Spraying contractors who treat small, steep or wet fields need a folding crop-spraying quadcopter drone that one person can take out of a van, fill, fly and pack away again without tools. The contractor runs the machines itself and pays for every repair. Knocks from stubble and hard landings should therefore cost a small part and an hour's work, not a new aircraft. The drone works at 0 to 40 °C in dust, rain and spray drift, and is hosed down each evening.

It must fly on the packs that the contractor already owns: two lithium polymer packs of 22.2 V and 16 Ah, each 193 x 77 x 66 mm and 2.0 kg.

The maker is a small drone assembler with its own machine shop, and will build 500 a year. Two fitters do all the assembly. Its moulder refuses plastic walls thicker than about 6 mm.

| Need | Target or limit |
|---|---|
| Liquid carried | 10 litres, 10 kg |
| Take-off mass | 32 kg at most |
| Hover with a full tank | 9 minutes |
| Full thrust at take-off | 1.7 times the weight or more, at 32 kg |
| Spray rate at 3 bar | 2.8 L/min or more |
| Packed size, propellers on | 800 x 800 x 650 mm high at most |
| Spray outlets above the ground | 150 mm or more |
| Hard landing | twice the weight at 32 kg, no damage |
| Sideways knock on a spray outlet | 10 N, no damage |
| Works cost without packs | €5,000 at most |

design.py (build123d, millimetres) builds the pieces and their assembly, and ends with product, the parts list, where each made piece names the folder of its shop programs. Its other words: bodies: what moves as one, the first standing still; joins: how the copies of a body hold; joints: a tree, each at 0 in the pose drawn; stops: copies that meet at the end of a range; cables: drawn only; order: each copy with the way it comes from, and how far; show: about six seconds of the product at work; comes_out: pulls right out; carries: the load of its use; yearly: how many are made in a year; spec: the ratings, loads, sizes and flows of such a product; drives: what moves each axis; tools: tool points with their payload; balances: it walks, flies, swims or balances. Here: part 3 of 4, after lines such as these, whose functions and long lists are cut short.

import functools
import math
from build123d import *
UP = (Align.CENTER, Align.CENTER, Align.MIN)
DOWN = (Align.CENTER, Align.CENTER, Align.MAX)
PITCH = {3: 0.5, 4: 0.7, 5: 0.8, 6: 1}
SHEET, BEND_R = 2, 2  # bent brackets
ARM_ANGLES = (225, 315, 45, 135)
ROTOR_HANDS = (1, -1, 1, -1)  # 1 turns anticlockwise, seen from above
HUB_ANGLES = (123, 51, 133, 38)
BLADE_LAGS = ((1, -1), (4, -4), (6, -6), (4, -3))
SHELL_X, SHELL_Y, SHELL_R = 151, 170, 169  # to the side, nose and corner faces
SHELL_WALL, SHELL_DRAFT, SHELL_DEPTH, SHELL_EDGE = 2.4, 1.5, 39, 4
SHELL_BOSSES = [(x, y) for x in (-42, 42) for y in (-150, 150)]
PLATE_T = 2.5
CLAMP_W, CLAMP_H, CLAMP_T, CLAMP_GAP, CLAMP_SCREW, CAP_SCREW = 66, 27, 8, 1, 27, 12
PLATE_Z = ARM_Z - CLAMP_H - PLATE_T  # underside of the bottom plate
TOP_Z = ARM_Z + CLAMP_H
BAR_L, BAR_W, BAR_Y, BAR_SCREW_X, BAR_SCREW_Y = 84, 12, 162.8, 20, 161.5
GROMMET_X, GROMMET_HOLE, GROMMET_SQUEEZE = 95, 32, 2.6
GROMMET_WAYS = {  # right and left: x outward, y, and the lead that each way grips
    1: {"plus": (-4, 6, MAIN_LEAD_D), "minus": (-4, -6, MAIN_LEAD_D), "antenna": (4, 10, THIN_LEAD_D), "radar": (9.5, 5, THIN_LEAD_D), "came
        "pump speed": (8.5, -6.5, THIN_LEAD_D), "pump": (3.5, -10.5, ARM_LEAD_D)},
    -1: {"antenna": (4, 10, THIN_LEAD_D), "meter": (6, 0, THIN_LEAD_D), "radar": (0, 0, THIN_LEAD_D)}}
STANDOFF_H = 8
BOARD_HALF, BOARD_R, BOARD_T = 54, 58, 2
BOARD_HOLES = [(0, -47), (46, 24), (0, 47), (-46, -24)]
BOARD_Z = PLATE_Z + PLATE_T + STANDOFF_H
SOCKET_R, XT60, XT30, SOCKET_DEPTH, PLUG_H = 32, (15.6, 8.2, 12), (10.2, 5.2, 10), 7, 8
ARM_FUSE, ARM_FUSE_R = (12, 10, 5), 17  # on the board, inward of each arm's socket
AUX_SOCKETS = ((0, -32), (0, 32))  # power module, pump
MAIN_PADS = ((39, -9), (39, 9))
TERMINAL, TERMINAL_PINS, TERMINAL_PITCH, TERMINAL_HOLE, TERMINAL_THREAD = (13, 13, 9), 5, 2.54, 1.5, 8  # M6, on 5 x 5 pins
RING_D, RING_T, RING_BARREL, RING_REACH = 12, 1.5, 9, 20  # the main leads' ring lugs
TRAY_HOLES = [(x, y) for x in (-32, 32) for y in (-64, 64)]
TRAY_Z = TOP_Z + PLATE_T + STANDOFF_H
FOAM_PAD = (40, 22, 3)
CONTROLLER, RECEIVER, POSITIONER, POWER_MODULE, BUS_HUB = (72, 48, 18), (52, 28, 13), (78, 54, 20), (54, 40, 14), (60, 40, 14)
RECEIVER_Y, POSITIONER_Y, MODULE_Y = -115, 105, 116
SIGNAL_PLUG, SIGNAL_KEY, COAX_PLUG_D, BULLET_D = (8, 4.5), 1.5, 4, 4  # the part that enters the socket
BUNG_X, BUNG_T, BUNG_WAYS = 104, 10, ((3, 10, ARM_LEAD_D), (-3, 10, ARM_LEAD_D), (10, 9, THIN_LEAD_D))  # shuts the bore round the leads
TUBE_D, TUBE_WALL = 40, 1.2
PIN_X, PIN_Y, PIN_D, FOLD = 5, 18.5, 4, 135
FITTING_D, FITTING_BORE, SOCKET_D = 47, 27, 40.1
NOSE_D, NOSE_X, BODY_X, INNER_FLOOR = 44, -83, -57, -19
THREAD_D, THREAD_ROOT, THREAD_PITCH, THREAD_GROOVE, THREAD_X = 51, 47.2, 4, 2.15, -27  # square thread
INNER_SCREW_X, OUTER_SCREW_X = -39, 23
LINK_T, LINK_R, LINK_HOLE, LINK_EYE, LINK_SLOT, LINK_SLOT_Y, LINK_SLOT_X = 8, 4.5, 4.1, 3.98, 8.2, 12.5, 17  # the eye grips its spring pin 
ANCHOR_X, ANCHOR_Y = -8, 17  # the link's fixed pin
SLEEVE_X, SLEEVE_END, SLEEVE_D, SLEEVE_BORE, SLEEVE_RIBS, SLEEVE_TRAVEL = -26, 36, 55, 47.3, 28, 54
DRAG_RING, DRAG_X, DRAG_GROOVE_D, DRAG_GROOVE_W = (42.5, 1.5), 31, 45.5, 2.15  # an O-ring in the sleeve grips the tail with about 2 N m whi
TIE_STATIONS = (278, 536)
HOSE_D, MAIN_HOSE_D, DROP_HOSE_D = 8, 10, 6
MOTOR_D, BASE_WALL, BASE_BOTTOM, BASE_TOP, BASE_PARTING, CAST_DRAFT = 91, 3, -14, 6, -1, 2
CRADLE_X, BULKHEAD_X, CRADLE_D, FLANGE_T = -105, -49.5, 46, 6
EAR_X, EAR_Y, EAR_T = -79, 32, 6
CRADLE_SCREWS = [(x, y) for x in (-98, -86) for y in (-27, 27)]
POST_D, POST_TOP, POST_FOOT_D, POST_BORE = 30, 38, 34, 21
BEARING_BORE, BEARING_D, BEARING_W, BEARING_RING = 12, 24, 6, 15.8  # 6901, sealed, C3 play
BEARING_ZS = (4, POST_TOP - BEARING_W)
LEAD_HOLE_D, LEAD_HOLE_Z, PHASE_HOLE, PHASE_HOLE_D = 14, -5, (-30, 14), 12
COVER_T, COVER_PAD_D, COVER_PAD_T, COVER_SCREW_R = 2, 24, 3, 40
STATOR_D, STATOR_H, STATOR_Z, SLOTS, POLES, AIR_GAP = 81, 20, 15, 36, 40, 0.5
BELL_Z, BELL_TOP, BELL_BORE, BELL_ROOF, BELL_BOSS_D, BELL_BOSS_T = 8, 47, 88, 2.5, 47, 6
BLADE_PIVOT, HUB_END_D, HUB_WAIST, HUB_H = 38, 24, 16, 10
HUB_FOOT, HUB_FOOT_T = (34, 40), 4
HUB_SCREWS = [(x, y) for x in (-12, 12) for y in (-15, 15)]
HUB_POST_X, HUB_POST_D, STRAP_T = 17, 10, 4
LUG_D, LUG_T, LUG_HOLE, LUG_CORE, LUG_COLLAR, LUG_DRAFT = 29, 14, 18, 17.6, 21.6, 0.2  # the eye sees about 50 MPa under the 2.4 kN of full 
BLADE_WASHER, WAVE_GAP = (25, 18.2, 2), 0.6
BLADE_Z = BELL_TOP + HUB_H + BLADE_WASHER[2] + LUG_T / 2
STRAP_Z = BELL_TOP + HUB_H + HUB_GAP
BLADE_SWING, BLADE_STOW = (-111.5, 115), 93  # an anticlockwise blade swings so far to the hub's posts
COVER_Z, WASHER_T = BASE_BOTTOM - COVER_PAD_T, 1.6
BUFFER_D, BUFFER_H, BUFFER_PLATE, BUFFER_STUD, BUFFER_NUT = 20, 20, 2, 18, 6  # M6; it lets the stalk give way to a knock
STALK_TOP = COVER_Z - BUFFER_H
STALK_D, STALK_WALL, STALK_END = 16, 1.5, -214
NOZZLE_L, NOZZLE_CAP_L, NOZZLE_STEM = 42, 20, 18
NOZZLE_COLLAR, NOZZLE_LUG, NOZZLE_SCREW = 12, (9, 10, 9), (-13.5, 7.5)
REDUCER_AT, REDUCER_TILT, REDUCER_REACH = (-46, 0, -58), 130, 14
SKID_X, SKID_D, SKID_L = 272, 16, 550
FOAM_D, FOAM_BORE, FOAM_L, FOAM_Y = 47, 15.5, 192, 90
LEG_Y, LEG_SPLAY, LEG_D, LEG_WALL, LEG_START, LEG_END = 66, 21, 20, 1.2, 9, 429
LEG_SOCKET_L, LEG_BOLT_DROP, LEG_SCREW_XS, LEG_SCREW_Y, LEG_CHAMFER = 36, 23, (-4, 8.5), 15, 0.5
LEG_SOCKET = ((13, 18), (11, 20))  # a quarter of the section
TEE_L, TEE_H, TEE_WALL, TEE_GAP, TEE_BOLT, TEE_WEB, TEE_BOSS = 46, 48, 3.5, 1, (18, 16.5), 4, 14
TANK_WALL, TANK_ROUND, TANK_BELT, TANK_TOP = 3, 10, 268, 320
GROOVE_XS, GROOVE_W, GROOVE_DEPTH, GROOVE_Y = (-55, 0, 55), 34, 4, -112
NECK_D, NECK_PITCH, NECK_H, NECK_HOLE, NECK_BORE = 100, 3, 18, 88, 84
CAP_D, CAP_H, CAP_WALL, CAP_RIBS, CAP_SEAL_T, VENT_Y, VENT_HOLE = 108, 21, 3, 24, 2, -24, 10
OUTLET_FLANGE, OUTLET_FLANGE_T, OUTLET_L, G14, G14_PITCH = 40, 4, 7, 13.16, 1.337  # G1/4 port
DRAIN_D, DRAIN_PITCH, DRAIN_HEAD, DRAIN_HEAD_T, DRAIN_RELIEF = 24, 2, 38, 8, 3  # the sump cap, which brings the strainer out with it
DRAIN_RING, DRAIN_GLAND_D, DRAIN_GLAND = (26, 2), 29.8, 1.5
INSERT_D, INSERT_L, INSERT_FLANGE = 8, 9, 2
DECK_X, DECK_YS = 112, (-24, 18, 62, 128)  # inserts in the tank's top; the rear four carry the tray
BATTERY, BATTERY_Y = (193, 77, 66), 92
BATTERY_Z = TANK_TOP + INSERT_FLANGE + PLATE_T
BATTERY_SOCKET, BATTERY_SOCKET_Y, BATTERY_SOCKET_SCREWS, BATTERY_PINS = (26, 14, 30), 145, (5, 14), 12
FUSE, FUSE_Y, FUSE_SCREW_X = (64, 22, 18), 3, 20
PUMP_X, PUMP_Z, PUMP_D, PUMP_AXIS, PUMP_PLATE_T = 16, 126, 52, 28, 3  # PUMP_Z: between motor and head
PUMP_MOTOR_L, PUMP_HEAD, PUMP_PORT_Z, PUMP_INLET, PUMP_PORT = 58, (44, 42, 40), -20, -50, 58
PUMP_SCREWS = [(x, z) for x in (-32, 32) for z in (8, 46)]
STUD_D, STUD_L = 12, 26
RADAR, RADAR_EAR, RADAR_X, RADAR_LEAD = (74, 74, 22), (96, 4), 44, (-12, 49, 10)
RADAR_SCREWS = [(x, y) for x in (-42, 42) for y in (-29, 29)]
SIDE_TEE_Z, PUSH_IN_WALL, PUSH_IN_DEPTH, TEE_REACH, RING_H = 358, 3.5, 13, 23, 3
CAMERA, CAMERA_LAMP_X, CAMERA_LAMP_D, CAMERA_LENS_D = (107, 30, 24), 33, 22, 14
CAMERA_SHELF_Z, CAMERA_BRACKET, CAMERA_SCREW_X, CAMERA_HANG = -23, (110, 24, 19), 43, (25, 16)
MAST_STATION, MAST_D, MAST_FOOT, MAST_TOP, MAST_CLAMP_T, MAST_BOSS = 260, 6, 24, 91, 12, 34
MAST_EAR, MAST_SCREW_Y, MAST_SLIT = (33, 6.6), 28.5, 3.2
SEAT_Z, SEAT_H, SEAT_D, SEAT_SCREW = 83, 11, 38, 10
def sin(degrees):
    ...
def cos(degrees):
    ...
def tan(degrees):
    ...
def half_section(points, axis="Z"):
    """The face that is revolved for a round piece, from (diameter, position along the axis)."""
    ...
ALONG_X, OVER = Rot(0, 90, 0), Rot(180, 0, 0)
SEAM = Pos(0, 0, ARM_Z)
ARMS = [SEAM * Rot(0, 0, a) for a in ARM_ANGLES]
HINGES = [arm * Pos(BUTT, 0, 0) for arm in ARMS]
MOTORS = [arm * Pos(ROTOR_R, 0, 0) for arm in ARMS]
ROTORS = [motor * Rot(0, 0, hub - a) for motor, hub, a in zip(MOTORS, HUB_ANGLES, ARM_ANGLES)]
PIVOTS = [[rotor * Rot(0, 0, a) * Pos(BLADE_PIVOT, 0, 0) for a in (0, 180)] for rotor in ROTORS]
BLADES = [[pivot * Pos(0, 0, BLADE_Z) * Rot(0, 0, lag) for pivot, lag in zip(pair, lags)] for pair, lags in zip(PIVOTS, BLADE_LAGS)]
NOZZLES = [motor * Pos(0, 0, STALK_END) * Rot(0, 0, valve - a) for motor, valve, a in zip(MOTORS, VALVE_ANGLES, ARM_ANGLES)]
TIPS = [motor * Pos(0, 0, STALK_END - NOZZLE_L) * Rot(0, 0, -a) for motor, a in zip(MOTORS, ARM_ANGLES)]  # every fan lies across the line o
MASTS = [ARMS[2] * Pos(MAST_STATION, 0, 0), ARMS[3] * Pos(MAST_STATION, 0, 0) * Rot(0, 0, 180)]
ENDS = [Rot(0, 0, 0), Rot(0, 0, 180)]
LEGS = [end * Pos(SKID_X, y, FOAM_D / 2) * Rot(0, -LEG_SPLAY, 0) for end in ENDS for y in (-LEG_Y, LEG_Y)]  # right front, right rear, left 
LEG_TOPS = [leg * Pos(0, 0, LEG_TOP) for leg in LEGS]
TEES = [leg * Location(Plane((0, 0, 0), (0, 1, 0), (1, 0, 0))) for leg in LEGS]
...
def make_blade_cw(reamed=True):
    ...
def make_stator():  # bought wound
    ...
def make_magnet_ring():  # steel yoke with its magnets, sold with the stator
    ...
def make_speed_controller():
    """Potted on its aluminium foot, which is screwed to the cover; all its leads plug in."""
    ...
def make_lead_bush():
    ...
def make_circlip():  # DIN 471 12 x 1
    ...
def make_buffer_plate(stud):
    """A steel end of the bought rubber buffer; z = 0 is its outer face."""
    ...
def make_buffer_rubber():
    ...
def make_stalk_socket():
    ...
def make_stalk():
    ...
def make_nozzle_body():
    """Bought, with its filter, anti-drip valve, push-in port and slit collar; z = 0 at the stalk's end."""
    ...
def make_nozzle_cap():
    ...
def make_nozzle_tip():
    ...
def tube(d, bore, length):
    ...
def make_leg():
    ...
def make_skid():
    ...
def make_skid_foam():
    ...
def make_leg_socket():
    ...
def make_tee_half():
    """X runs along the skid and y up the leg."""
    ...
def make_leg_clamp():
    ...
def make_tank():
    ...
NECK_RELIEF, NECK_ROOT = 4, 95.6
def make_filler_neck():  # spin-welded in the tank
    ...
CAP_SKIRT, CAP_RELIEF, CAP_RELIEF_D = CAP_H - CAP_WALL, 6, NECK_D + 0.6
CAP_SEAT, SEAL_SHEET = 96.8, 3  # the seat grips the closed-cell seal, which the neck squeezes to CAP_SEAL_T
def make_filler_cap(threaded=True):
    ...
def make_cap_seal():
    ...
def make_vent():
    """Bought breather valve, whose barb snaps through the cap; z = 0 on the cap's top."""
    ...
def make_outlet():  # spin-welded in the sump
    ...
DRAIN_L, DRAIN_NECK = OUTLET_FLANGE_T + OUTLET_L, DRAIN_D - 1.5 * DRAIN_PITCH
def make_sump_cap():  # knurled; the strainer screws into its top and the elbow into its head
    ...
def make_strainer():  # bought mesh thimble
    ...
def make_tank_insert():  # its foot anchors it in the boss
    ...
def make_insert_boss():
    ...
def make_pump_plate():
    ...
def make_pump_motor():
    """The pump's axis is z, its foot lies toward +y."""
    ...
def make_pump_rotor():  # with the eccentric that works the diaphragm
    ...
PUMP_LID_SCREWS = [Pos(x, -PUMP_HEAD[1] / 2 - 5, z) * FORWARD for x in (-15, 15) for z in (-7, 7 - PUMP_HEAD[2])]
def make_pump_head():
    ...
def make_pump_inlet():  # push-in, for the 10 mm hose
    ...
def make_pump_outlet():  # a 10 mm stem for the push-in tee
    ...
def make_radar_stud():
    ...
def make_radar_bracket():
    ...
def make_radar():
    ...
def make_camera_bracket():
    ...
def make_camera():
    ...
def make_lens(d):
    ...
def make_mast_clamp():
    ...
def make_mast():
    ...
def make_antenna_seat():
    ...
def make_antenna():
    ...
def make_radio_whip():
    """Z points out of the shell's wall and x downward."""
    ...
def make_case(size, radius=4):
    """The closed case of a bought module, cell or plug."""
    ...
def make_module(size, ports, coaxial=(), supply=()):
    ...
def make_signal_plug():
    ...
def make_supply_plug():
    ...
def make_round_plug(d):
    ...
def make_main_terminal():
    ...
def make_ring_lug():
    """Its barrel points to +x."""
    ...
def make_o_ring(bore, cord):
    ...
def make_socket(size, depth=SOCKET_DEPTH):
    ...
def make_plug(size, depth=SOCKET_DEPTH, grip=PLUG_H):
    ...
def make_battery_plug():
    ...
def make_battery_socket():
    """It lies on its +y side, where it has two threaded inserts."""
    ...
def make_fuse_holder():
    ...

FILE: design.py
def make_battery_strap():
    w, h = 2 * BATTERY[1], BATTERY[2] + PLATE_T
    with BuildPart() as strap:
        with BuildSketch(Plane.YZ):
            RectangleRounded(w + 3, h + 3, 1.5)
            Rectangle(w, h, mode=Mode.SUBTRACT)
        extrude(amount=9, both=True)
    return strap.part


def make_grommet(side):
    """Slit from its rim to each way, so that it closes round leads that have their plugs on."""
    lip = GROMMET_HOLE + 6
    section = half_section([(0, -2), (lip, -2), (lip, 0), (GROMMET_HOLE + GROMMET_SQUEEZE, 0), (GROMMET_HOLE + GROMMET_SQUEEZE, PLATE_T), (lip, PLATE_T), (lip, PLATE_T + 2), (0, PLATE_T + 2)])
    with BuildPart() as grommet:
        revolve(section)
        for x, y, d in GROMMET_WAYS[side].values():
            with Locations((side * x, y)):
                Hole(d / 2)
    return grommet.part


def make_elbow():  # it swivels on its G1/4 stud; z = 0 is its seat
    with BuildPart() as elbow:
        with BuildSketch():
            RegularPolygon(8, 6, major_radius=False)
        extrude(amount=5.5)
        Cylinder(G14 / 2, 7, align=DOWN)
        Cylinder(7.5, ELBOW_AXIS, align=UP)
        with Locations(Pos(-8.5, 0, ELBOW_AXIS) * ALONG_X):
            Cylinder(MAIN_HOSE_D / 2 + PUSH_IN_WALL, ELBOW_REACH + 8.5, align=UP)
        with Locations((0, 0, ELBOW_AXIS)):
            Cylinder(3.5, 30, align=DOWN, mode=Mode.SUBTRACT)
        with Locations(Pos(0, 0, ELBOW_AXIS) * ALONG_X):
            Cylinder(MAIN_HOSE_D / 2, 30, align=UP, mode=Mode.SUBTRACT)
    return elbow.part


def make_flow_meter():
    with BuildPart() as meter:
        Cylinder(MAIN_HOSE_D / 2 + PUSH_IN_WALL, METER_L, align=UP)
        with Locations((0, 0, METER_L * 0.7)):
            Cylinder(11.5, 16)
        Hole(MAIN_HOSE_D / 2)
    return meter.part


def make_hose_tee(branch):
    """Its run lies along z and its branch points to +x."""
    with BuildPart() as tee:
        Cylinder(HOSE_D / 2 + PUSH_IN_WALL, 2 * TEE_REACH)
        Cylinder(branch / 2 + PUSH_IN_WALL - 0.2, TEE_REACH, rotation=(0, 90, 0), align=UP)
        Cylinder(HOSE_D / 2 + 0.1, 2 * TEE_REACH, mode=Mode.SUBTRACT)
        Cylinder(3, TEE_REACH, rotation=(0, 90, 0), align=UP, mode=Mode.SUBTRACT)
        with Locations(Pos(10, 0, 0) * ALONG_X):
            Cylinder(branch / 2, TEE_REACH, align=UP, mode=Mode.SUBTRACT)
    return tee.part


def make_reducer():
    end = REDUCER_REACH
    section = half_section([(HOSE_D + 0.2, -end), (14, -end), (14, -3), (10, -1), (10, 2), (12, 3), (12, end), (DROP_HOSE_D, end), (DROP_HOSE_D, 0), (4, 0), (4, -1), (HOSE_D + 0.2, -1)])
    with BuildPart() as reducer:
        revolve(section)
    return reducer.part


def make_release_ring(d):
    return tube(d + 6, d + 0.2, RING_H)


def make_drop_hose():
    """From the reducer through the stalk's slot into the nozzle."""
    x, _, z = REDUCER_AT
    with BuildPart() as hose:
        with BuildLine() as way:
            FilletPolyline(REDUCER_AT, (0, 0, z - x / tan(REDUCER_TILT)), (0, 0, STALK_END + 6), radius=20)
        with BuildSketch(Plane.XY.offset(STALK_END + 6)):
            Circle(DROP_HOSE_D / 2)
            Circle(2, mode=Mode.SUBTRACT)
        sweep(path=way.wire())
    return hose.part


def make_cable_tie(d, other):
    """Drawn round a tube along z and a hose or fitting that lies on it toward +x."""
    a, b = d / 2, other / 2
    with BuildPart() as tie:
        with BuildSketch():
            for grow, mode in ((1.2, Mode.ADD), (0, Mode.SUBTRACT)):
                turn = math.degrees(math.acos((a - b) / (a + b)))
                big, small = ([(x + (r + grow) * cos(turn), way * (r + grow) * sin(turn)) for way in (1, -1)] for x, r in ((0, a), (a + b, b)))
                with BuildLine(mode=Mode.PRIVATE) as loop:
                    ThreePointArc(big[0], (-a - grow, 0), big[1])
                    Line(big[1], small[1])
                    ThreePointArc(small[1], (a + 2 * b + grow, 0), small[0])
                    Line(small[0], big[0])
                make_face(loop.edges(), mode=mode)
        extrude(amount=1.8, both=True)
        with Locations((a + 2 * b + 0.6, 0)):
            Box(4.6, 5.4, 5.4, align=(Align.MIN, Align.CENTER, Align.CENTER))
    return tie.part


HEADS = {"ISO4762": {3: (5.5, 3), 4: (7, 4), 5: (8.5, 5)}, "ISO7380": {3: (5.7, 1.65), 4: (7.6, 2.2), 5: (9.5, 2.75), 6: (10.5, 3.3)}, "TAPPING": {2.9: (5.5, 2.4)}}


@functools.cache
def make_screw(name):
    kind, size = name.split()
    d, length = (float(v) for v in size.lstrip("M").split("x"))
    with BuildPart() as screw:
        Cylinder(d / 2, length, align=DOWN)
        high = 0
        if kind in HEADS:
            wide, high = HEADS[kind][d]
            Cylinder(wide / 2, high, align=UP)
            fillet(screw.faces().sort_by(Axis.Z)[-1].edges(), high * (0.1 if kind == "ISO4762" else 0.8))
        with BuildSketch(Plane.XY.offset(high)):
            RegularPolygon(d * (0.4 if kind == "ISO4762" else 0.27), 6, major_radius=False)
        extrude(amount=-0.4 * d, mode=Mode.SUBTRACT)
    return screw.part


def make_nut(d, flats, high):
    with BuildPart() as nut:
        with BuildSketch():
            RegularPolygon(flats / 2, 6, major_radius=False)
            Circle(d / 2, mode=Mode.SUBTRACT)
        extrude(amount=high)
    return nut.part


def make_pin(length):
    with BuildPart() as pin:
        Cylinder(PIN_D / 2, length, align=UP)
        chamfer(pin.edges().filter_by(GeomType.CIRCLE), 0.4)
    return pin.part


def copies(piece, places):
    return [place * piece for place in places]


def spread(places, spots, turn=Rot(0, 0, 0)):
    """Each of these spots in each of these places."""
    return [place * Pos(*spot) * turn for place in places for spot in spots]


def lifted(spots, z):
    return [(x, y, z) for x, y, *_ in map(tuple, spots)]


WORLD = [Pos(0, 0, 0)]
DECK = PLATE_Z + PLATE_T
UPRIGHT = Location(Plane.YZ)  # a flat piece stood across an arm
ALL_PIVOTS = [pivot for pair in PIVOTS for pivot in pair]
BEARINGS = spread(MOTORS, [(0, 0, z) for z in BEARING_ZS])
FOAM_PADS = [Pos(0, y, z) for y, z in ((0, TRAY_Z + PLATE_T), (RECEIVER_Y, TOP_Z + PLATE_T), (POSITIONER_Y, TOP_Z + PLATE_T), (-MODULE_Y, DECK), (MODULE_Y, DECK))]
MODULES = [place * Pos(0, 0, FOAM_PAD[2]) for place in FOAM_PADS]
ARM_SOCKETS = [Rot(0, 0, a) * Pos(SOCKET_R, 0, BOARD_Z + BOARD_T) * Rot(0, 0, 90) for a in ARM_ANGLES]
ARM_FUSES = [Rot(0, 0, a) * Pos(ARM_FUSE_R, 0, BOARD_Z + BOARD_T) for a in ARM_ANGLES]
SMALL_SOCKETS = spread(WORLD, lifted(AUX_SOCKETS, BOARD_Z + BOARD_T))
BATTERY_SOCKETS = [Pos(x, BATTERY_SOCKET_Y, BATTERY_Z + BATTERY_SOCKET[1] / 2) * Rot(-90, 0, 0) for x in (DECK_X, -DECK_X)]
TEE_MOUTHS = [turn * Pos(0, 0, TEE_REACH) for turn in (Rot(0, 0, 0), OVER, ALONG_X)]
MAST_CLAMPS = [mast * UPRIGHT for mast in MASTS]
ALL_CLIPS = TANK_CLIPS + RADAR_CLIPS + PUMP_CLIPS
ESCS = spread(MOTORS, [(0, 0, BASE_BOTTOM)])
ANTENNAS = spread(MASTS, [(0, 0, SEAT_Z + SEAT_H)])
BUNGS = [arm * Pos(BUNG_X + BUNG_T / 2, 0, 0) * Rot(0, 0, 180 * (1 - k % 2)) * UPRIGHT * Pos(0, 0, -BUNG_T / 2) for k, arm in enumerate(ARMS)]
TERMINALS = spread(WORLD, lifted(MAIN_PADS, BOARD_Z + BOARD_T))
RING_LUGS = spread(TERMINALS, [(0, 0, TERMINAL[2])])
MODULE_PORTS = {"Flight controller-1": (MODULES[0], CONTROLLER_PORTS), "Receiver-1": (MODULES[1], RECEIVER_PORTS), "Positioning box-1": (MODULES[2], POSITIONER_PORTS), "Bus hub-1": (MODULES[4], HUB_PORTS)}
SIGNAL_PLUGS = [(name, place * socket) for name, (place, ports) in MODULE_PORTS.items() for socket in ports.values()]
COAX_PLUGS = [*(("Receiver-1", MODULES[1] * socket) for socket in WHIP_PORTS), *(("Positioning box-1", MODULES[2] * socket) for socket in ANTENNA_PORTS),
              *((f"Antenna-{n}", antenna * ANTENNA_JACK) for n, antenna in enumerate(ANTENNAS, 1))]

if __name__ == "__main__":
    assembly = Compound(children=[
        SEAM * make_canopy(),  # Canopy-1
        SEAM * make_lower_shell(),  # Lower shell-1
        *copies(make_seam_seal(0), [SEAM * end for end in ENDS]),  # Side seal
        *copies(make_seam_seal(90), [SEAM * end for end in ENDS]),  # End seal
        SEAM * make_edge_seal(),  # Edge seal-1
        *copies(make_arm_collar(), spread(ARMS, [(SHELL_R, 0, 0)], UPRIGHT)),  # Arm collar
        Pos(0, 0, PLATE_Z) * make_bottom_plate(),  # Bottom plate-1
        Pos(0, 0, TOP_Z) * make_top_plate(),  # Top plate-1
        *copies(make_root_saddle(), spread(CLAMPS, [(-CLAMP_T / 2, 0, DECK)], UPRIGHT)),  # Root saddle
        *copies(make_root_cap(), spread(CLAMPS, [(-CLAMP_T / 2, 0, TOP_Z)], OVER * UPRIGHT)),  # Root cap
        *copies(make_screw("ISO7380 M4x10"), spread(WORLD, lifted(SADDLE_HOLES, PLATE_Z), OVER)),  # Saddle screw
        *copies(make_screw("ISO7380 M4x35"), spread(WORLD, lifted(CLAMP_HOLES, TOP_Z))),  # Root screw
        *copies(make_screw("ISO7380 M4x8"), spread(WORLD, lifted(CAP_HOLES, TOP_Z + PLATE_T))),  # Top plate screw
        *copies(make_screw("ISO7380 M4x10"), spread(WORLD, lifted(PEG_HOLES, TOP_Z + PLATE_T))),  # Peg screw
        *copies(make_screw("TAPPING 2.9x9.5"), spread(WORLD, lifted(SHELL_BOSSES, DECK))),  # Shell screw
        *copies(make_canopy_bar(), spread(ENDS, [(0, -BAR_Y, TOP_Z)])),  # Canopy bar
        *copies(make_screw("ISO7380 M3x10"), spread(WORLD, lifted(BAR_HOLES, TOP_Z + PLATE_T))),  # Bar screw
        *copies(make_screw("ISO7380 M3x10"), [SEAM * screw for screw in CANOPY_SCREWS]),  # Canopy screw
        Pos(GROMMET_X, 0, PLATE_Z) * make_grommet(1),  # Grommet-1
        Pos(-GROMMET_X, 0, PLATE_Z) * make_grommet(-1),  # Signal grommet-1
        Pos(0, 0, BOARD_Z) * make_distribution_board(),  # Distribution board-1
        *copies(make_nut(3, 5.5, STANDOFF_H), spread(WORLD, lifted(BOARD_HOLES, DECK) + lifted(TRAY_HOLES, TOP_Z + PLATE_T))),  # Standoff
        *copies(make_screw("ISO7380 M3x6"), spread(WORLD, lifted(BOARD_HOLES, PLATE_Z) + lifted(TRAY_HOLES, TOP_Z), OVER)),  # Standoff screw
        *copies(make_screw("ISO7380 M3x6"), spread(WORLD, lifted(BOARD_HOLES, BOARD_Z + BOARD_T) + lifted(TRAY_HOLES, TRAY_Z + PLATE_T))),  # Board screw
        *copies(make_case(ARM_FUSE, 1), ARM_FUSES),  # Arm fuse
        *copies(make_socket(XT60), ARM_SOCKETS),  # Arm socket
        *copies(make_plug(XT60), spread(ARM_SOCKETS, [(0, 0, XT60[2])])),  # Arm plug
        *copies(make_socket(XT30), SMALL_SOCKETS),  # Small socket
        *copies(make_plug(XT30), spread(SMALL_SOCKETS, [(0, 0, XT30[2])])),  # Small plug
        *copies(make_main_terminal(), TERMINALS),  # Main terminal
        *copies(make_ring_lug(), RING_LUGS),  # Ring lug
        *copies(make_screw("ISO7380 M6x8"), spread(RING_LUGS, [(0, 0, RING_T)])),  # Terminal screw
        Pos(0, 0, TRAY_Z) * make_controller_tray(),  # Controller tray-1
        *copies(make_foam_pad(), FOAM_PADS),  # Foam pad
        MODULES[0] * make_module(CONTROLLER, CONTROLLER_PORTS, supply=[SUPPLY_PORT]),  # Flight controller-1
        MODULES[1] * make_module(RECEIVER, RECEIVER_PORTS, WHIP_PORTS),  # Receiver-1
        MODULES[2] * make_module(POSITIONER, POSITIONER_PORTS, ANTENNA_PORTS),  # Positioning box-1
        MODULES[3] * make_case(POWER_MODULE),  # Power module-1
        MODULES[4] * make_module(BUS_HUB, HUB_PORTS),  # Bus hub-1
        *copies(make_signal_plug(), [place for _, place in SIGNAL_PLUGS]),  # Signal plug
        MODULES[0] * SUPPLY_PORT * make_supply_plug(),  # Supply plug-1
        *copies(make_round_plug(COAX_PLUG_D), [place for _, place in COAX_PLUGS]),  # Coax plug
        SEAM * STATUS * make_case((36, 20, 8)),  # Status lamp-1
        *copies(make_radio_whip(), [SEAM * whip for whip in WHIPS]),  # Radio whip
        *copies(make_nut(6, 10, 3), spread([SEAM * whip for whip in WHIPS], [(0, 0, -SHELL_WALL)], OVER)),  # Whip nut
        CAMERA_SHELF * make_camera_bracket(),  # Camera bracket-1
        *copies(make_screw("ISO7380 M3x10"), [SEAM * screw * Pos(0, 0, SHEET) for screw in CAMERA_SCREWS]),  # Bracket screw
        *copies(make_nut(3, 5.5, 4), [SEAM * screw * Pos(0, 0, -SHELL_WALL) * OVER for screw in CAMERA_SCREWS]),  # Bracket nut
        CAMERA_BACK * make_camera(),  # Camera-1
        *copies(make_lens(CAMERA_LAMP_D), spread([CAMERA_BACK], [(x, 0, CAMERA[2] - 3) for x in (-CAMERA_LAMP_X, CAMERA_LAMP_X)])),  # Camera lamp
        CAMERA_BACK * Pos(0, 0, CAMERA[2] - 3) * make_lens(CAMERA_LENS_D),  # Camera lens-1
        *copies(make_screw("ISO7380 M3x8"), spread([CAMERA_SHELF], [(x, CAMERA_HANG[1], SHEET) for x in (-CAMERA_HANG[0], CAMERA_HANG[0])])),  # Camera screw

        *copies(make_inner_arm(), ARMS),  # Inner arm
        *copies(make_arm_bung(), BUNGS),  # Arm bung
        *copies(make_inner_fitting(), HINGES),  # Inner fitting

        *copies(make_hinge_link(), spread(HINGES, [(0, 0, -LINK_T / 2)])),  # Hinge link
        *copies(make_pin(16), spread(HINGES, [(ANCHOR_X, ANCHOR_Y, -8)])),  # Link pin
        *copies(make_pin(20), spread(HINGES, [(PIN_X, PIN_Y, -10)])),  # Hinge pin
        *copies(make_outer_fitting(), HINGES),  # Outer fitting
        *copies(make_screw("ISO7380 M3x5"), [hinge * spot * Pos(0, 0, (FITTING_D - TUBE_D) / 2) for hinge in HINGES for spot in dimples(INNER_SCREW_X)]),  # Inner fitting screw
        *copies(make_screw("ISO4026 M3x5"), [hinge * spot * Pos(0, 0, 3.3) for hinge in HINGES for spot in dimples(OUTER_SCREW_X)]),  # Outer fitting screw
        *copies(make_lock_sleeve(), HINGES),  # Lock sleeve
        *copies(make_o_ring(*DRAG_RING), spread(HINGES, [(DRAG_X + DRAG_GROOVE_W / 2, 0, 0)], ALONG_X)),  # Sleeve ring
        *copies(make_outer_tube(), ARMS),  # Outer tube
        *copies(make_cable_tie(NOSE_D, HOSE_D + 0.2), spread(ARMS, [(TIE_STATIONS[0], 0, 0)], ALONG_X)),  # Inner tie
        *copies(make_cable_tie(TUBE_D, HOSE_D + 0.2), spread(ARMS, [(TIE_STATIONS[1], 0, 0)], ALONG_X)),  # Outer tie
        *copies(make_mast_clamp(), MAST_CLAMPS),  # Mast clamp
        *copies(make_screw("ISO4762 M3x12"), spread(MASTS, [(0, MAST_SCREW_Y, MAST_EAR[1])])),  # Mast screw
        *copies(make_mast(), spread(MASTS, [(0, 0, MAST_FOOT)])),  # Mast
        *copies(make_antenna_seat(), spread(MASTS, [(0, 0, SEAT_Z)])),  # Antenna seat
        *copies(make_antenna(), ANTENNAS),  # Antenna
        *copies(make_screw("ISO7380 M3x16"), spread(MASTS, [(x, 0, SEAT_Z) for x in (-SEAT_SCREW, SEAT_SCREW)], OVER)),  # Antenna screw

        *copies(make_motor_base(), MOTORS),  # Motor base
        *copies(make_motor_clamp(), MOTORS),  # Motor clamp
        *copies(make_screw("ISO4762 M3x14"), spread(MOTORS, lifted(CRADLE_SCREWS, EAR_T - BASE_PARTING))),  # Motor clamp screw
        *copies(make_screw("ISO7380 M4x8"), [motor * MOTOR_PEG for motor in MOTORS]),  # Motor peg screw
        *copies(tube(BEARING_D, BEARING_RING, BEARING_W), BEARINGS),  # Bearing outer ring
        *copies(tube(BEARING_RING, BEARING_BORE, BEARING_W), BEARINGS),  # Bearing inner ring
        *copies(make_lead_bush(), spread(MOTORS, [(BULKHEAD_X - 0.3, 0, LEAD_HOLE_Z)], ALONG_X * OVER)),  # Lead bush
        *copies(make_stator(), spread(MOTORS, [(0, 0, STATOR_Z)])),  # Stator
        *copies(make_speed_controller(), ESCS),  # Speed controller
        *copies(make_screw("ISO7380 M3x6"), spread(ESCS, lifted(ESC_SCREWS, -COVER_T), OVER)),  # Controller screw
        *copies(make_round_plug(BULLET_D), [esc * socket for esc in ESCS for socket in ESC_BULLETS]),  # Bullet plug
        *copies(make_signal_plug(), [esc * ESC_SIGNAL for esc in ESCS]),  # Throttle plug
        *copies(make_controller_cover(), spread(MOTORS, [(0, 0, BASE_BOTTOM)])),  # Controller cover
        *copies(make_screw("ISO7380 M3x10"), spread(MOTORS, lifted(COVER_SCREWS, BASE_BOTTOM - COVER_T), OVER)),  # Cover screw
        *copies(make_bell(), ROTORS),  # Bell
        *copies(make_magnet_ring(), spread(ROTORS, [(0, 0, STATOR_Z - 1)])),  # Magnet ring
        *copies(make_rotor_shaft(), ROTORS),  # Rotor shaft
        *copies(make_preload_spring(), spread(ROTORS, [(0, 0, POST_TOP - 0.02)])),  # Preload spring
        *copies(make_circlip(), spread(ROTORS, [(0, 0, CLIP_TOP - 1)])),  # Circlip
        *copies(make_hub(), spread(ROTORS, [(0, 0, BELL_TOP)])),  # Hub
        *copies(make_screw("ISO4762 M4x10"), spread(ROTORS, lifted(HUB_SCREWS, BELL_TOP + HUB_FOOT_T))),  # Hub screw
        *copies(make_blade_bush(), spread(ALL_PIVOTS, [(0, 0, BELL_TOP + HUB_H)])),  # Blade bush
        *copies(tube(*BLADE_WASHER), spread(ALL_PIVOTS, [(0, 0, BELL_TOP + HUB_H)])),  # Blade washer
        *copies(make_blade_ccw(), BLADES[0] + BLADES[2]),  # Blade CCW
        *copies(make_blade_cw(), BLADES[1] + BLADES[3]),  # Blade CW
        *copies(make_wave_washer(), spread(ALL_PIVOTS, [(0, 0, BLADE_Z + LUG_T / 2 - 0.1)])),  # Wave washer
        *copies(make_hub_strap(), spread(ROTORS, [(0, 0, STRAP_Z)])),  # Hub strap
        *copies(make_screw("ISO7380 M4x12"), spread(ROTORS, [(x, 0, STRAP_Z + STRAP_T) for x in (-HUB_POST_X, HUB_POST_X)])),  # Strap screw
        *copies(make_screw("ISO7380 M5x30"), spread(ALL_PIVOTS, [(0, 0, STRAP_Z + STRAP_T)])),  # Blade bolt

        *copies(make_stalk_socket(), spread(MOTORS, [(0, 0, STALK_TOP)])),  # Stalk socket
        *copies(make_buffer_plate(stud=True), spread(MOTORS, [(0, 0, STALK_TOP)])),  # Buffer stud
        *copies(make_buffer_rubber(), spread(MOTORS, [(0, 0, STALK_TOP + BUFFER_PLATE)])),  # Buffer rubber
        *copies(make_buffer_plate(stud=False), spread(MOTORS, [(0, 0, COVER_Z)], OVER)),  # Buffer nut
        *copies(tube(12, 6.4, WASHER_T), spread(MOTORS, [(0, 0, BASE_BOTTOM)])),  # Stalk washer
        *copies(make_screw("ISO7380 M6x10"), spread(MOTORS, [(0, 0, BASE_BOTTOM + WASHER_T)])),  # Stalk screw
        *copies(make_stalk(), MOTORS),  # Stalk
        *copies(make_nozzle_body(), NOZZLES),  # Nozzle body
        *copies(make_screw("ISO4762 M3x10"), spread(NOZZLES, [(NOZZLE_SCREW[0], -NOZZLE_LUG[1] / 2, NOZZLE_SCREW[1])], FORWARD)),  # Nozzle screw
        *copies(make_nozzle_cap(), spread(NOZZLES, [(0, 0, -NOZZLE_L)], Rot(0, 0, 90))),  # Nozzle cap
        *copies(make_nozzle_tip(), TIPS),  # Nozzle tip
        *copies(make_drop_hose(), MOTORS),  # Drop hose
        *copies(make_reducer(), REDUCERS),  # Reducer
        *copies(make_release_ring(HOSE_D), [reducer * OVER * Pos(0, 0, REDUCER_REACH) for reducer in REDUCERS]),  # Reducer inlet ring
        *copies(make_release_ring(DROP_HOSE_D), spread(REDUCERS, [(0, 0, REDUCER_REACH)])),  # Reducer outlet ring

        *copies(make_leg_socket(), LEG_TOPS),  # Leg socket
        *copies(make_screw("ISO7380 M5x12"), spread(WORLD, lifted(LEG_HOLES, DECK))),  # Leg socket screw
        *copies(make_leg(), LEGS),  # Leg
        *copies(make_screw("ISO4762 M4x35"), spread(LEG_TOPS, [(LEG_SOCKET[0][0], 0, -LEG_BOLT_DROP)], ALONG_X)),  # Leg bolt
        *copies(make_nut(4, 7, 5), spread(LEG_TOPS, [(-LEG_SOCKET[0][0], 0, -LEG_BOLT_DROP)], ALONG_X * OVER)),  # Leg nut
        *copies(make_tee_half(), [tee * Rot(0, a, 0) for tee in TEES for a in (0, 180)]),  # Tee half
        *copies(make_screw("ISO4762 M3x14"), spread(TEES, [(way * TEE_BOLT[0], TEE_BOLT[1], TEE_GAP / 2 + TEE_WEB) for way in (-1, 1)])),  # Tee bolt
        *copies(make_nut(3, 5.5, 4), spread(TEES, [(way * TEE_BOLT[0], TEE_BOLT[1], -TEE_GAP / 2 - TEE_WEB) for way in (-1, 1)], OVER)),  # Tee nut
        *copies(make_screw("ISO4762 M3x35"), spread(TEES, [(0, 0, TEE_BOSS)])),  # Skid bolt
        *copies(make_nut(3, 5.5, 4), spread(TEES, [(0, 0, -TEE_BOSS)], OVER)),  # Skid nut
        *copies(make_skid(), spread(ENDS, [(SKID_X, SKID_L / 2, FOAM_D / 2)], Rot(0, -LEG_SPLAY, 0) * FORWARD)),  # Skid
        *copies(make_skid_foam(), spread(ENDS, [(SKID_X, y, FOAM_D / 2) for y in (-FOAM_Y, FOAM_Y + FOAM_L)], FORWARD)),  # Skid foam
        *copies(make_leg_clamp(), ALL_CLIPS),  # Leg clamp
        *copies(make_screw("ISO4026 M3x5"), [clip * CLIP_PEG for clip in ALL_CLIPS]),  # Leg clamp peg
        *copies(make_screw("ISO4762 M5x20"), [clip * CLIP_HEAD for clip in TANK_CLIPS + RADAR_CLIPS]),  # Leg clamp screw

        make_tank(),  # Tank-1
        *copies(make_insert_boss(), SIDE_INSERTS + DECK_INSERTS),  # Insert boss
        *copies(make_tank_insert(), SIDE_INSERTS + DECK_INSERTS),  # Tank insert
        NECK * make_filler_neck(),  # Filler neck-1
        CAP * make_filler_cap(),  # Filler cap-1
        CAP * Pos(0, 0, -SEAL_SHEET) * make_cap_seal(),  # Cap seal-1
        CAP * Pos(0, VENT_Y, CAP_WALL) * Rot(0, 0, 50) * make_vent(),  # Vent-1
        SUMP * make_outlet(),  # Outlet-1
        DRAIN * make_sump_cap(),  # Sump cap-1
        DRAIN * Pos(0, 0, DRAIN_GLAND / 2) * make_o_ring(*DRAIN_RING),  # Sump ring-1
        DRAIN * Pos(0, 0, DRAIN_L) * make_strainer(),  # Strainer-1
        ELBOW * make_elbow(),  # Elbow-1
        OUTFLOW * Pos(0, 0, 6) * tube(MAIN_HOSE_D, 7, METER_X + 8),  # Outlet tube-1
        OUTFLOW * Pos(0, 0, METER_X) * make_flow_meter(),  # Flow meter-1
        OUTFLOW * Pos(0, 0, ELBOW_REACH) * make_release_ring(MAIN_HOSE_D),  # Elbow ring-1
        *copies(make_release_ring(MAIN_HOSE_D), spread([OUTFLOW], [(0, 0, METER_X - RING_H), (0, 0, METER_X + METER_L)])),  # Meter ring
        Pos(0, BATTERY_Y, TANK_TOP + INSERT_FLANGE) * make_battery_tray(),  # Battery tray-1
        *copies(make_screw("ISO7380 M5x10"), spread(DECK_INSERTS[4:], [(0, 0, INSERT_FLANGE + PLATE_T)])),  # Tray screw
        *copies(make_case(BATTERY, 6), [Pos(0, BATTERY_Y + way * BATTERY[1] / 2, BATTERY_Z) for way in (-1, 1)]),  # Battery
        *copies(make_battery_strap(), [Pos(x, BATTERY_Y, BATTERY_Z + (BATTERY[2] - PLATE_T) / 2) for x in GROOVE_XS[::2]]),  # Battery strap
        *copies(make_battery_socket(), BATTERY_SOCKETS),  # Battery socket
        *copies(make_battery_plug(), spread(BATTERY_SOCKETS, [(0, 0, BATTERY_SOCKET[2])])),  # Battery plug
        Pos(0, FUSE_Y, BATTERY_Z) * make_fuse_holder(),  # Main fuse-1
        *copies(make_screw("ISO7380 M3x8"), spread(WORLD, lifted(ELECTRIC_SCREWS, BATTERY_Z - PLATE_T), OVER)),  # Socket screw

        PUMP_PLATE * make_pump_plate(),  # Pump plate-1
        *copies(make_screw("ISO4762 M5x25"), [clip * CLIP_HEAD for clip in PUMP_CLIPS]),  # Pump clamp bolt
        *copies(make_nut(5, 8, 6.2), [clip * CLIP_SEAT * Pos(0, 0, -PUMP_PLATE_T) * OVER for clip in PUMP_CLIPS]),  # Pump clamp nut
        PUMP * make_pump_motor(),  # Pump motor-1
        PUMP * make_pump_rotor(),  # Pump rotor-1
        PUMP * make_pump_head(),  # Pump head-1
        *copies(make_screw("ISO7380 M3x8"), [PUMP * spot for spot in PUMP_LID_SCREWS]),  # Pump lid screw
        PUMP * Pos(0, 0, PUMP_PORT_Z) * make_pump_inlet(),  # Pump inlet-1
        PUMP * Pos(0, 0, PUMP_PORT_Z) * make_pump_outlet(),  # Pump outlet-1
        PUMP * Pos(0, 0, -PUMP_HEAD[2]) * OVER * make_case((30, 30, 16)),  # Pressure switch-1
        *copies(make_screw("ISO7380 M4x12"), spread([PUMP_PLATE], lifted(PUMP_SCREWS, PUMP_PLATE_T + 3))),  # Pump screw
        *copies(make_nut(4, 7, 5), spread([PUMP_PLATE], lifted(PUMP_SCREWS, 0), OVER)),  # Pump nut
        PUMP_TEE * make_hose_tee(MAIN_HOSE_D),  # Pump tee-1
        *copies(make_hose_tee(HOSE_D), SIDE_TEES),  # Side tee
        *copies(make_cable_tie(LEG_D, HOSE_D + 2 * PUSH_IN_WALL), [LEGS[k] * Pos(0, 0, SIDE_TEE_Z - 14) for k in (0, 3)]),  # Leg tie
        *copies(make_release_ring(HOSE_D), [PUMP_TEE * mouth for mouth in TEE_MOUTHS[:2]]),  # Pump tee ring
        *copies(make_release_ring(HOSE_D), [tee * mouth for tee in SIDE_TEES for mouth in TEE_MOUTHS]),  # Side tee ring
        *copies(make_radar_stud(), [clip * CLIP_SEAT for clip in RADAR_CLIPS]),  # Radar stud
        *copies(make_radar_bracket(), RADAR_BRACKETS),  # Radar bracket
        *copies(make_screw("ISO7380 M5x10"), [clip * CLIP_SEAT * Pos(0, 0, -STUD_L - SHEET) * OVER for clip in RADAR_CLIPS]),  # Stud screw
        *copies(make_radar(), RADARS),  # Radar
        *copies(make_screw("ISO4762 M3x12"), spread(RADARS, lifted(RADAR_SCREWS, RADAR_EAR[1]))),  # Radar screw
        *copies(make_nut(3, 5.5, 4), spread(RADARS, lifted(RADAR_SCREWS, -SHEET), OVER)),  # Radar nut
    ])


# ---------------------------------------------------------------- the product
def made(material, finish):
    return {"material": material, "finish": finish}


def bought(name, material, finish, grams, **more):
    return {"bought": name, "material": material, "finish": finish, "grams": grams, **more}


def thread(male, d, start, end, pitch=None):
    return {"male": male, "d": d, "pitch": pitch or PITCH[d], "from": list(start), "to": list(end)}


ALUMINIUM, PROFILE, LAMINATE, NYLON = "aluminium 6061-T6", "aluminium 6063-T6", "phenolic laminate", "PA6-GF30"
ANODISED, BLACK, CARBON, RED, WHITE = "#1c1c1e anodised aluminium", "#1a1a1c plastic", "#232426 plastic", "#ee2a1e plastic", "#d9dadc plastic"
YELLOW, BLUE = "#e2b422 plastic", "#1452e6 plastic"
MADE = {
    "Canopy": made("ASA", RED), "Lower shell": made("ASA", RED), "Arm collar": made("rubber EPDM", "black rubber"),
    "Bottom plate": made("aluminium 7075-T6", ANODISED), "Top plate": made(LAMINATE, CARBON), "Controller tray": made(LAMINATE, CARBON), "Battery tray": made(LAMINATE, CARBON),
    "Root saddle": made(ALUMINIUM, ANODISED), "Root cap": made(ALUMINIUM, ANODISED), "Canopy bar": made(ALUMINIUM, ANODISED),
    "Distribution board": made("FR4", "green plastic"), "Foam pad": made("foam", "dark grey foam"), "Camera bracket": made("aluminium 5052-H32", ANODISED),
    "Inner arm": made(ALUMINIUM, ANODISED), "Outer tube": made(ALUMINIUM, "#232426 anodised aluminium"), "Hinge link": made("stainless steel 420", "stainless steel"),
    "Inner fitting": made(ALUMINIUM, ANODISED), "Outer fitting": made(ALUMINIUM, ANODISED), "Lock sleeve": made(NYLON, BLACK),
    "Mast clamp": made(ALUMINIUM, ANODISED), "Mast": made("aluminium 7075-T6", ANODISED), "Antenna seat": made("ASA", BLACK),
    "Motor base": made("aluminium A380", "#1c1c1e paint"), "Motor clamp": made("aluminium A380", "#1c1c1e paint"), "Controller cover": made("aluminium A380", "#1c1c1e paint"),
    "Bell": made(ALUMINIUM, ANODISED), "Rotor shaft": made("stainless steel 420", "stainless steel"), "Hub": made("aluminium 7075-T6", ANODISED), "Hub strap": made(ALUMINIUM, ANODISED),
    "Blade bush": made("aluminium 7075-T6", ANODISED), "Blade CCW": made(NYLON, "#3a3b3d plastic"), "Blade CW": made(NYLON, "#3a3b3d plastic"),
    "Stalk socket": made(ALUMINIUM, ANODISED), "Stalk": made(LAMINATE, CARBON),
    "Leg socket": made(PROFILE, ANODISED), "Leg": made(ALUMINIUM, ANODISED), "Tee half": made(NYLON, BLACK), "Skid": made(ALUMINIUM, ANODISED),
    "Skid foam": made("foam", "#3c3c3e foam"), "Leg clamp": made(PROFILE, ANODISED),
    "Tank": made("HDPE", WHITE), "Cap seal": made("foam", "black foam"),
    "Outlet": {**made("HDPE", WHITE), "threads": [thread(False, DRAIN_D, (0, 0, DRAIN_GLAND - OUTLET_FLANGE_T), (0, 0, OUTLET_L), DRAIN_PITCH)]},
    "Filler neck": {**made("HDPE", WHITE), "threads": [thread(True, NECK_D, (0, 0, NECK_RELIEF), (0, 0, NECK_H), NECK_PITCH)]},
    "Filler cap": {**made("PP", BLUE), "threads": [thread(False, NECK_D, (0, 0, -CAP_SKIRT), (0, 0, -CAP_RELIEF), NECK_PITCH)]},
    "Pump plate": made(ALUMINIUM, ANODISED), "Radar stud": made(ALUMINIUM, "aluminium"), "Radar bracket": made("aluminium 5052-H32", ANODISED),
    "Sump cap": {**made("PP", WHITE), "threads": [thread(True, DRAIN_D, (0, 0, DRAIN_RELIEF), (0, 0, DRAIN_L), DRAIN_PITCH), thread(False, G14, (0, 0, -DRAIN_HEAD_T), (0, 0, DRAIN_L), G14_PITCH)]},
}
BRIGHT_FASTENERS = {
    "Canopy screw": "ISO7380 M3x10", "Inner fitting screw": "ISO7380 M3x5", "Outer fitting screw": "ISO4026 M3x5", "Stalk washer": "ISO7089 M6", "Socket screw": "ISO7380 M3x8", "Peg screw": "ISO7380 M4x10",
    "Motor clamp screw": "ISO4762 M3x14", "Hub screw": "ISO4762 M4x10", "Tee bolt": "ISO4762 M3x14", "Tee nut": "ISO10511 M3", "Skid bolt": "ISO4762 M3x35", "Skid nut": "ISO10511 M3", "Leg clamp screw": "ISO4762 M5x20",
    "Radar screw": "ISO4762 M3x12", "Radar nut": "ISO10511 M3", "Stud screw": "ISO7380 M5x10", "Pump screw": "ISO7380 M4x12", "Pump nut": "ISO10511 M4", "Pump clamp bolt": "ISO4762 M5x25", "Pump clamp nut": "ISO7040 M5",
    "Leg bolt": "ISO4762 M4x35", "Leg nut": "ISO10511 M4", "Tray screw": "ISO7380 M5x10", "Stalk screw": "ISO7380 M6x10", "Cover screw": "ISO7380 M3x10",
    "Saddle screw": "ISO7380 M4x10", "Root screw": "ISO7380 M4x35", "Top plate screw": "ISO7380 M4x8", "Shell screw": "TAPPING 2.9x9.5", "Bar screw": "ISO7380 M3x10", "Standoff screw": "ISO7380 M3x6",
    "Board screw": "ISO7380 M3x6", "Whip nut": "ISO4035 M6x0.75", "Bracket nut": "ISO10511 M3", "Leg socket screw": "ISO7380 M5x12", "Bracket screw": "ISO7380 M3x10",
    "Motor peg screw": "ISO7380 M4x8", "Controller screw": "ISO7380 M3x6", "Terminal screw": "ISO7380 M6x8", "Leg clamp peg": "ISO4026 M3x5",
}
DARK_FASTENERS = {"Strap screw": "ISO7380 M4x12", "Blade bolt": "ISO7380 M5x30", "Camera screw": "ISO7380 M3x8", "Mast screw": "ISO4762 M3x12", "Nozzle screw": "ISO4762 M3x10", "Antenna screw": "ISO7380 M3x16"}
MOTOR_KIT = "outrunner motor kit 8120, 100 KV, 44.4 V, 80 A, 5.5 N m peak"
PUMP_UNIT = "brushless motor 44.4 V 100 W with controller and diaphragm pump head, 4 L/min, 1 MPa, IP67"
CAMERA_UNIT, NOZZLE_UNIT = "camera 5 V 1 W with two LED lamps 12 V 3 W", "anti-drip spray nozzle for a 16 mm stalk, with filter and 110 degree flat-fan tip 02"
METER_UNIT, ELBOW_UNIT = "pulse flow meter 0.2 to 6 L/min, 5 V, push-in 10", "push-in elbow G1/4 for 10 mm tube"
PUMP_TEE_UNIT, SIDE_TEE_UNIT, REDUCER_UNIT = "push-in tee 8-10-8", "push-in tee 8", "push-in straight connector 8 to 6"
BUFFER_UNIT = "chloroprene buffer 20 x 20 with stainless ends, M6 stud and M6 tapped hole"
INSERT_UNIT = "spin-weld insert M5: closed HDPE boss with a 32 flange and a moulded-in knurled brass nut"
BOUGHT = {
    "Link pin": bought("hardened dowel pin 4 m6 x 16, martensitic stainless steel, ISO 8734", "stainless steel 420, hardened", "stainless steel", 1.6),
    "Hinge pin": bought("heavy-duty coiled spring pin 4 x 20, martensitic stainless steel, ISO 8748, 4.2 across when free", "stainless steel 420, hardened", "stainless steel", 1.6),
    "Sleeve ring": {"bought": "ORING {}x{}".format(*DRAG_RING), "material": "rubber EPDM"}, "Sump ring": {"bought": "ORING {}x{}".format(*DRAIN_RING), "material": "rubber FKM"},
    **{name: bought("self-adhesive EPDM sponge cord 2, cut to length", "foam", "black foam", 0.3, flexible=True) for name in ("Side seal", "End seal")},
    "Edge seal": bought("EPDM sponge edge seal for 2.5 mm sheet with a 7 mm bulb, 1.05 m", "foam", "black foam", 16, flexible=True),
    "Arm bung": bought("slit closed-cell foam cable bung 38 x 10", "foam", "black foam", 2),
    "Preload spring": bought("wave spring washer 12.3 x 15.8 x 0.2, free height 1.5, 30 N fitted", "stainless spring steel", "stainless steel", 0.15, flexible=True),
    **{name: bought("keyed latching signal plug, six poles, 1 mm pitch, 1 A", "pa66", "white plastic", 0.3) for name in ("Signal plug", "Throttle plug")},
    "Supply plug": bought("keyed latching power plug, four poles, 2 mm pitch, 3 A", "pa66", "white plastic", 0.6),
    "Coax plug": bought("MCX snap-on coaxial plug", "brass", "brass", 1), "Bullet plug": bought("sleeved bullet plug 4 mm, 80 A", "brass", "brass", 1),
    "Main terminal": bought("tinned brass board terminal M6, 25 pins, 250 A", "brass", "tin", 10, threads=[thread(False, 6, (0, 0, TERMINAL[2]), (0, 0, TERMINAL[2] - TERMINAL_THREAD))]),
    "Ring lug": bought("tinned copper ring lug M6 for 16 mm2, crimped on its lead", "copper", "tin", 6),
    "Buffer stud": bought(BUFFER_UNIT, "stainless steel 304", "stainless steel", 8.6, threads=[thread(True, 6, (0, 0, 0), (0, 0, -BUFFER_STUD))]), "Buffer rubber": bought(BUFFER_UNIT, "rubber CR", "black rubber", 5),
    "Buffer nut": bought(BUFFER_UNIT, "stainless steel 304", "stainless steel", 6, threads=[thread(False, 6, (0, 0, 0), (0, 0, BUFFER_NUT))]),
    "Stator": bought(MOTOR_KIT, "electrical steel", "copper", 340), "Magnet ring": bought(MOTOR_KIT, "steel", "nickel", 120),
    "Speed controller": bought("potted field-oriented speed controller 52 V 80 A", "aluminium", BLACK, 75, threads=[thread(False, 3, (x, y, 0), (x, y, 6)) for x, y in ESC_SCREWS]),
    "Bearing outer ring": {"bought": "BEARING 6901"}, "Bearing inner ring": {"bought": "BEARING 6901"},
    "Circlip": bought("shaft circlip DIN 471 12 x 1, groove 11.5 x 1.1", "spring steel", "blackened spring steel", 0.5, flexible=True),
    "Lead bush": bought("rubber cable bush for a 14 mm hole", "rubber", "black rubber", 1),
    "Wave washer": bought("wave spring washer 18.2 x 23 x 0.25, free height 1.6, 40 N fitted", "stainless spring steel", "stainless steel", 0.3, flexible=True),
    "Blade washer": bought("polyamide thrust washer 18.2 x 25 x 2", "pa66", BLACK, 0.5),
    "Standoff": bought("brass board pillar 8 long, tapped M3 through", "brass", "brass", 1.4, threads=[thread(False, 3, (0, 0, z), (0, 0, STANDOFF_H / 2)) for z in (0, STANDOFF_H)]),
    **{name: bought(f"slit rubber sealing grommet for a 32 mm hole, 2.5 mm panel, {len(GROMMET_WAYS[side])} ways", "rubber EPDM", "black rubber", 7) for name, side in (("Grommet", 1), ("Signal grommet", -1))},
    "Arm fuse": bought("surface-mount board fuse 80 A, 60 V", "pa66", "white plastic", 2),
    "Arm socket": bought("XT60 board socket 60 A", "pa66", YELLOW, 4), "Arm plug": bought("XT60 plug 60 A", "pa66", YELLOW, 4),
    "Small socket": bought("XT30 board socket 30 A", "pa66", YELLOW, 1.5), "Small plug": bought("XT30 plug 30 A", "pa66", YELLOW, 1.5),
    "Battery socket": bought("anti-spark battery socket 200 A, 300 A peak", "pa66", BLACK, 18, threads=[thread(False, 3, (0, BATTERY_SOCKET[1] / 2, z), (0, 0, z)) for z in BATTERY_SOCKET_SCREWS]),
    "Battery plug": bought("anti-spark battery plug 200 A, 300 A peak", "pa66", BLACK, 14),
    "Main fuse": bought("bolt-down fuse 58 V 200 A in a covered holder", "pa66", BLACK, 45, threads=[thread(False, 3, (x, 0, 0), (x, 0, 7)) for x in (-FUSE_SCREW_X, FUSE_SCREW_X)]),
    "Battery": bought("lithium polymer battery 6S 22.2 V 16 Ah 25 C with protection board and thermistor", "lithium polymer", "#2a2a2c plastic", 2000),
    "Battery strap": bought("hook-and-loop battery strap 18 x 500", "webbing", "black fabric", 10, flexible=True),
    "Flight controller": bought("agricultural flight controller 5 V 4 W, three inertial sensors, two barometers", "aluminium", ANODISED, 87),
    "Receiver": bought("radio and video receiver 2.4 GHz 12 V 3 W", "aluminium", ANODISED, 20),
    "Positioning box": bought("two-antenna RTK positioning receiver 12 V 2 W", "aluminium", ANODISED, 85),
    "Power module": bought("power module 60 V in, 12 V 3 A and 5 V 3 A out, with fuse", "aluminium", ANODISED, 40),
    "Bus hub": bought("CAN bus hub 12 V 1 W", "abs", BLACK, 30), "Status lamp": bought("self-adhesive status lamp 5 V 0.5 W with USB port", "pc", "white plastic", 8),
    "Radio whip": bought("elbow whip antenna 2.4 GHz, bulkhead M6 x 0.75", "tpe", BLACK, 12, threads=[thread(True, 6, (0, 0, 0), (0, 0, -9), 0.75)]),
    "Antenna": bought("helical GNSS antenna 5 V 0.2 W", "pc", BLACK, 22, threads=[thread(False, 3, (x, 0, 0), (x, 0, 7)) for x in (-SEAT_SCREW, SEAT_SCREW)]),
    "Camera": bought(CAMERA_UNIT, "abs", BLACK, 55, threads=[thread(False, 3, (x, CAMERA[1] / 2, CAMERA_HANG[1] - SHEET), (x, CAMERA[1] / 2 - 8, CAMERA_HANG[1] - SHEET)) for x in (-CAMERA_HANG[0], CAMERA_HANG[0])]),
    "Camera lamp": bought(CAMERA_UNIT, "pc", "white plastic", 2), "Camera lens": bought(CAMERA_UNIT, "glass", "#30343c plastic", 1),
    "Radar": bought("obstacle radar 24 GHz 12 V 2 W, IP67", "pbt", BLACK, 85),
    "Pump motor": bought(PUMP_UNIT, "aluminium", ANODISED, 170), "Pump rotor": bought(PUMP_UNIT, "steel", "steel", 90),
    "Pump head": bought(PUMP_UNIT, "pp", YELLOW, 90), "Pump lid screw": bought(PUMP_UNIT, "stainless steel", "stainless steel", 0.6),
    "Pump inlet": bought(PUMP_UNIT, "pp", BLACK, 5), "Pump outlet": bought(PUMP_UNIT, "pp", "#9a9ca0 plastic", 3), "Pressure switch": bought(PUMP_UNIT, "pp", BLACK, 20),
    "Flow meter": bought(METER_UNIT, "pom", BLACK, 22),
    "Elbow": bought(ELBOW_UNIT, "pbt", BLACK, 20, threads=[thread(True, G14, (0, 0, 0), (0, 0, -7), G14_PITCH)]),
    "Outlet tube": bought("polyurethane tube 10 x 7", "polyurethane", WHITE, 2),
    "Drop hose": bought("polyurethane hose 6 x 4", "polyurethane", WHITE, 3, flexible=True),
    "Pump tee": bought(PUMP_TEE_UNIT, "pbt", BLACK, 14), "Side tee": bought(SIDE_TEE_UNIT, "pbt", BLACK, 12), "Reducer": bought(REDUCER_UNIT, "pbt", BLACK, 5),
    "Pump tee ring": bought(PUMP_TEE_UNIT, "pom", BLACK, 0.4),
    **{name: bought(unit, "pom", BLUE, 0.4) for name, unit in (("Elbow ring", ELBOW_UNIT), ("Meter ring", METER_UNIT), ("Side tee ring", SIDE_TEE_UNIT),
                                                               ("Reducer inlet ring", REDUCER_UNIT), ("Reducer outlet ring", REDUCER_UNIT))},
    "Nozzle body": bought(NOZZLE_UNIT, "pom", BLACK, 32, threads=[thread(False, 3, (NOZZLE_SCREW[0], 0.75, NOZZLE_SCREW[1]), (NOZZLE_SCREW[0], NOZZLE_LUG[1] / 2, NOZZLE_SCREW[1]))]),
    "Nozzle cap": bought(NOZZLE_UNIT, "pom", "#12a05a plastic", 7), "Nozzle tip": bought(NOZZLE_UNIT, "pom", "#12a05a plastic", 2),
    "Vent": bought("snap-in breather valve for a 10 mm hole", "tpe", "#d8e4ee plastic", 3), "Strainer": bought("thimble strainer G1/4, 18 x 24, 50 mesh", "stainless steel 316", "stainless steel", 4, threads=[thread(True, G14, (0, 0, 0), (0, 0, -7), G14_PITCH)]),
    "Insert boss": bought(INSERT_UNIT, "HDPE", WHITE, 3), "Tank insert": bought(INSERT_UNIT, "brass", "brass", 2.3, threads=[thread(False, 5, (0, 0, INSERT_FLANGE), (0, 0, INSERT_FLANGE - INSERT_L))]),
    **{name: bought("cable tie 3.6 x 200, nylon, 180 N", "pa66", finish, 1, flexible=True) for name, finish in (("Inner tie", BLACK), ("Outer tie", BLACK), ("Leg tie", "white plastic"))},
}


def of(k, *names, each=1):
    """The copies of these pieces that belong to the k-th arm, leg or end."""
    return [f"{name}-{k * each + n + 1}" for name in names for n in range(each)]


def first(count, name, skip=0):
    return [f"{name}-{n + 1}" for n in range(skip, skip + count)]


def one(k, name):
    return f"{name}-{k + 1}"


def blade(k, n):
    return f"Blade {'CCW' if ROTOR_HANDS[k] > 0 else 'CW'}-{k // 2 * 2 + n + 1}"


def at(place, *point):
    return [round(v, 3) for v in (place * Pos(*point)).position]


def toward(place, *way):
    return [round(v, 5) for v in ((place * Pos(*way)).position - place.position).normalized()]

def put(names, way=(0, 0, 1), travel=40, place=WORLD[0], **more):
    return {"put": [names] if isinstance(names, str) else names, "from": toward(place, *way), "travel": travel, **more}


def group(name, start, *steps):
    return {"group": name, "steps": [{"put": [start]}, *steps]}


X, Y, Z, BACK_X, BACK_Y, BACK_Z = (1, 0, 0), (0, 1, 0), (0, 0, 1), (-1, 0, 0), (0, -1, 0), (0, 0, -1)
FOUR = range(4)
BUFFER_PARTS = ("Buffer nut", "Buffer rubber", "Buffer stud")
REDUCER_PARTS = ("Reducer", "Reducer inlet ring", "Reducer outlet ring")
LOCK_TURNS = 360 * SLEEVE_TRAVEL / THREAD_PITCH


def stowed(k):
    """The hub across its arm and both blades laid back along it, side by side."""
    turn = (ARM_ANGLES[k] + 90 - HUB_ANGLES[k] + 180) % 360 - 180
    return {f"rotor {k + 1}": turn, f"blade {k + 1}a": BLADE_STOW - BLADE_LAGS[k][0], f"blade {k + 1}b": -BLADE_STOW - BLADE_LAGS[k][1]}


def arm_bodies(k):
    return {
        f"arm {k + 1}": [*of(k, "Outer fitting", "Hinge pin", "Outer tube", "Outer tie", "Motor base", "Motor clamp", "Lead bush", "Stator", "Speed controller", "Controller cover", "Stalk socket", "Stalk screw",
                             *BUFFER_PARTS, "Stalk washer", "Stalk", "Nozzle screw", "Nozzle body", "Nozzle cap", "Nozzle tip", "Drop hose", *REDUCER_PARTS), *of(k, "Bearing outer ring", each=2),
                         *of(k, "Outer fitting screw", each=3), *of(k, "Motor clamp screw", "Cover screw", each=4),
                         *of(k, "Motor peg screw", "Throttle plug"), *of(k, "Controller screw", each=2), *of(k, "Bullet plug", each=5)],
        f"sleeve {k + 1}": of(k, "Lock sleeve", "Sleeve ring"),
        f"rotor {k + 1}": [*of(k, "Bell", "Magnet ring", "Rotor shaft", "Preload spring", "Circlip", "Hub", "Hub strap"), *of(k, "Hub screw", each=4),
                           *of(k, "Bearing inner ring", "Blade bush", "Blade washer", "Wave washer", "Strap screw", "Blade bolt", each=2)],
        **{f"blade {k + 1}{ab}": [blade(k, n)] for n, ab in enumerate("ab")},
    }


def blade_range(k, n):
    return [limit - BLADE_LAGS[k][n] for limit in sorted(ROTOR_HANDS[k] * v for v in BLADE_SWING)]


def arm_joints(k):
    arm, rotor = f"arm {k + 1}", f"rotor {k + 1}"
    return [
        {"name": f"fold {k + 1}", "type": "hinge", "on": "frame", "moves": arm, "at": at(HINGES[k], PIN_X, PIN_Y, 0), "axis": Z, "range": [0, FOLD], "after": {f"lock {k + 1}": LOCK_TURNS, **stowed(k)},
         "holds_by": of(k, "Hinge pin", "Hinge link")},
        {"name": f"lock {k + 1}", "type": "screw", "on": arm, "moves": f"sleeve {k + 1}", "at": at(HINGES[k], 0, 0, 0), "axis": toward(ARMS[k], *X), "pitch": THREAD_PITCH, "range": [0, LOCK_TURNS], "comes_out": True,
         "holds_by": of(k, "Sleeve ring", "Outer fitting")},
        {"name": rotor, "type": "hinge", "on": arm, "moves": rotor, "at": at(MOTORS[k], 0, 0, STATOR_Z), "axis": Z},
        *({"name": f"blade {k + 1}{ab}", "type": "hinge", "on": rotor, "moves": f"blade {k + 1}{ab}", "at": at(BLADES[k][n], 0, 0, 0), "axis": Z, "range": blade_range(k, n),
           "holds_by": [one(2 * k + n, "Wave washer"), blade(k, n)]} for n, ab in enumerate("ab")),
    ]
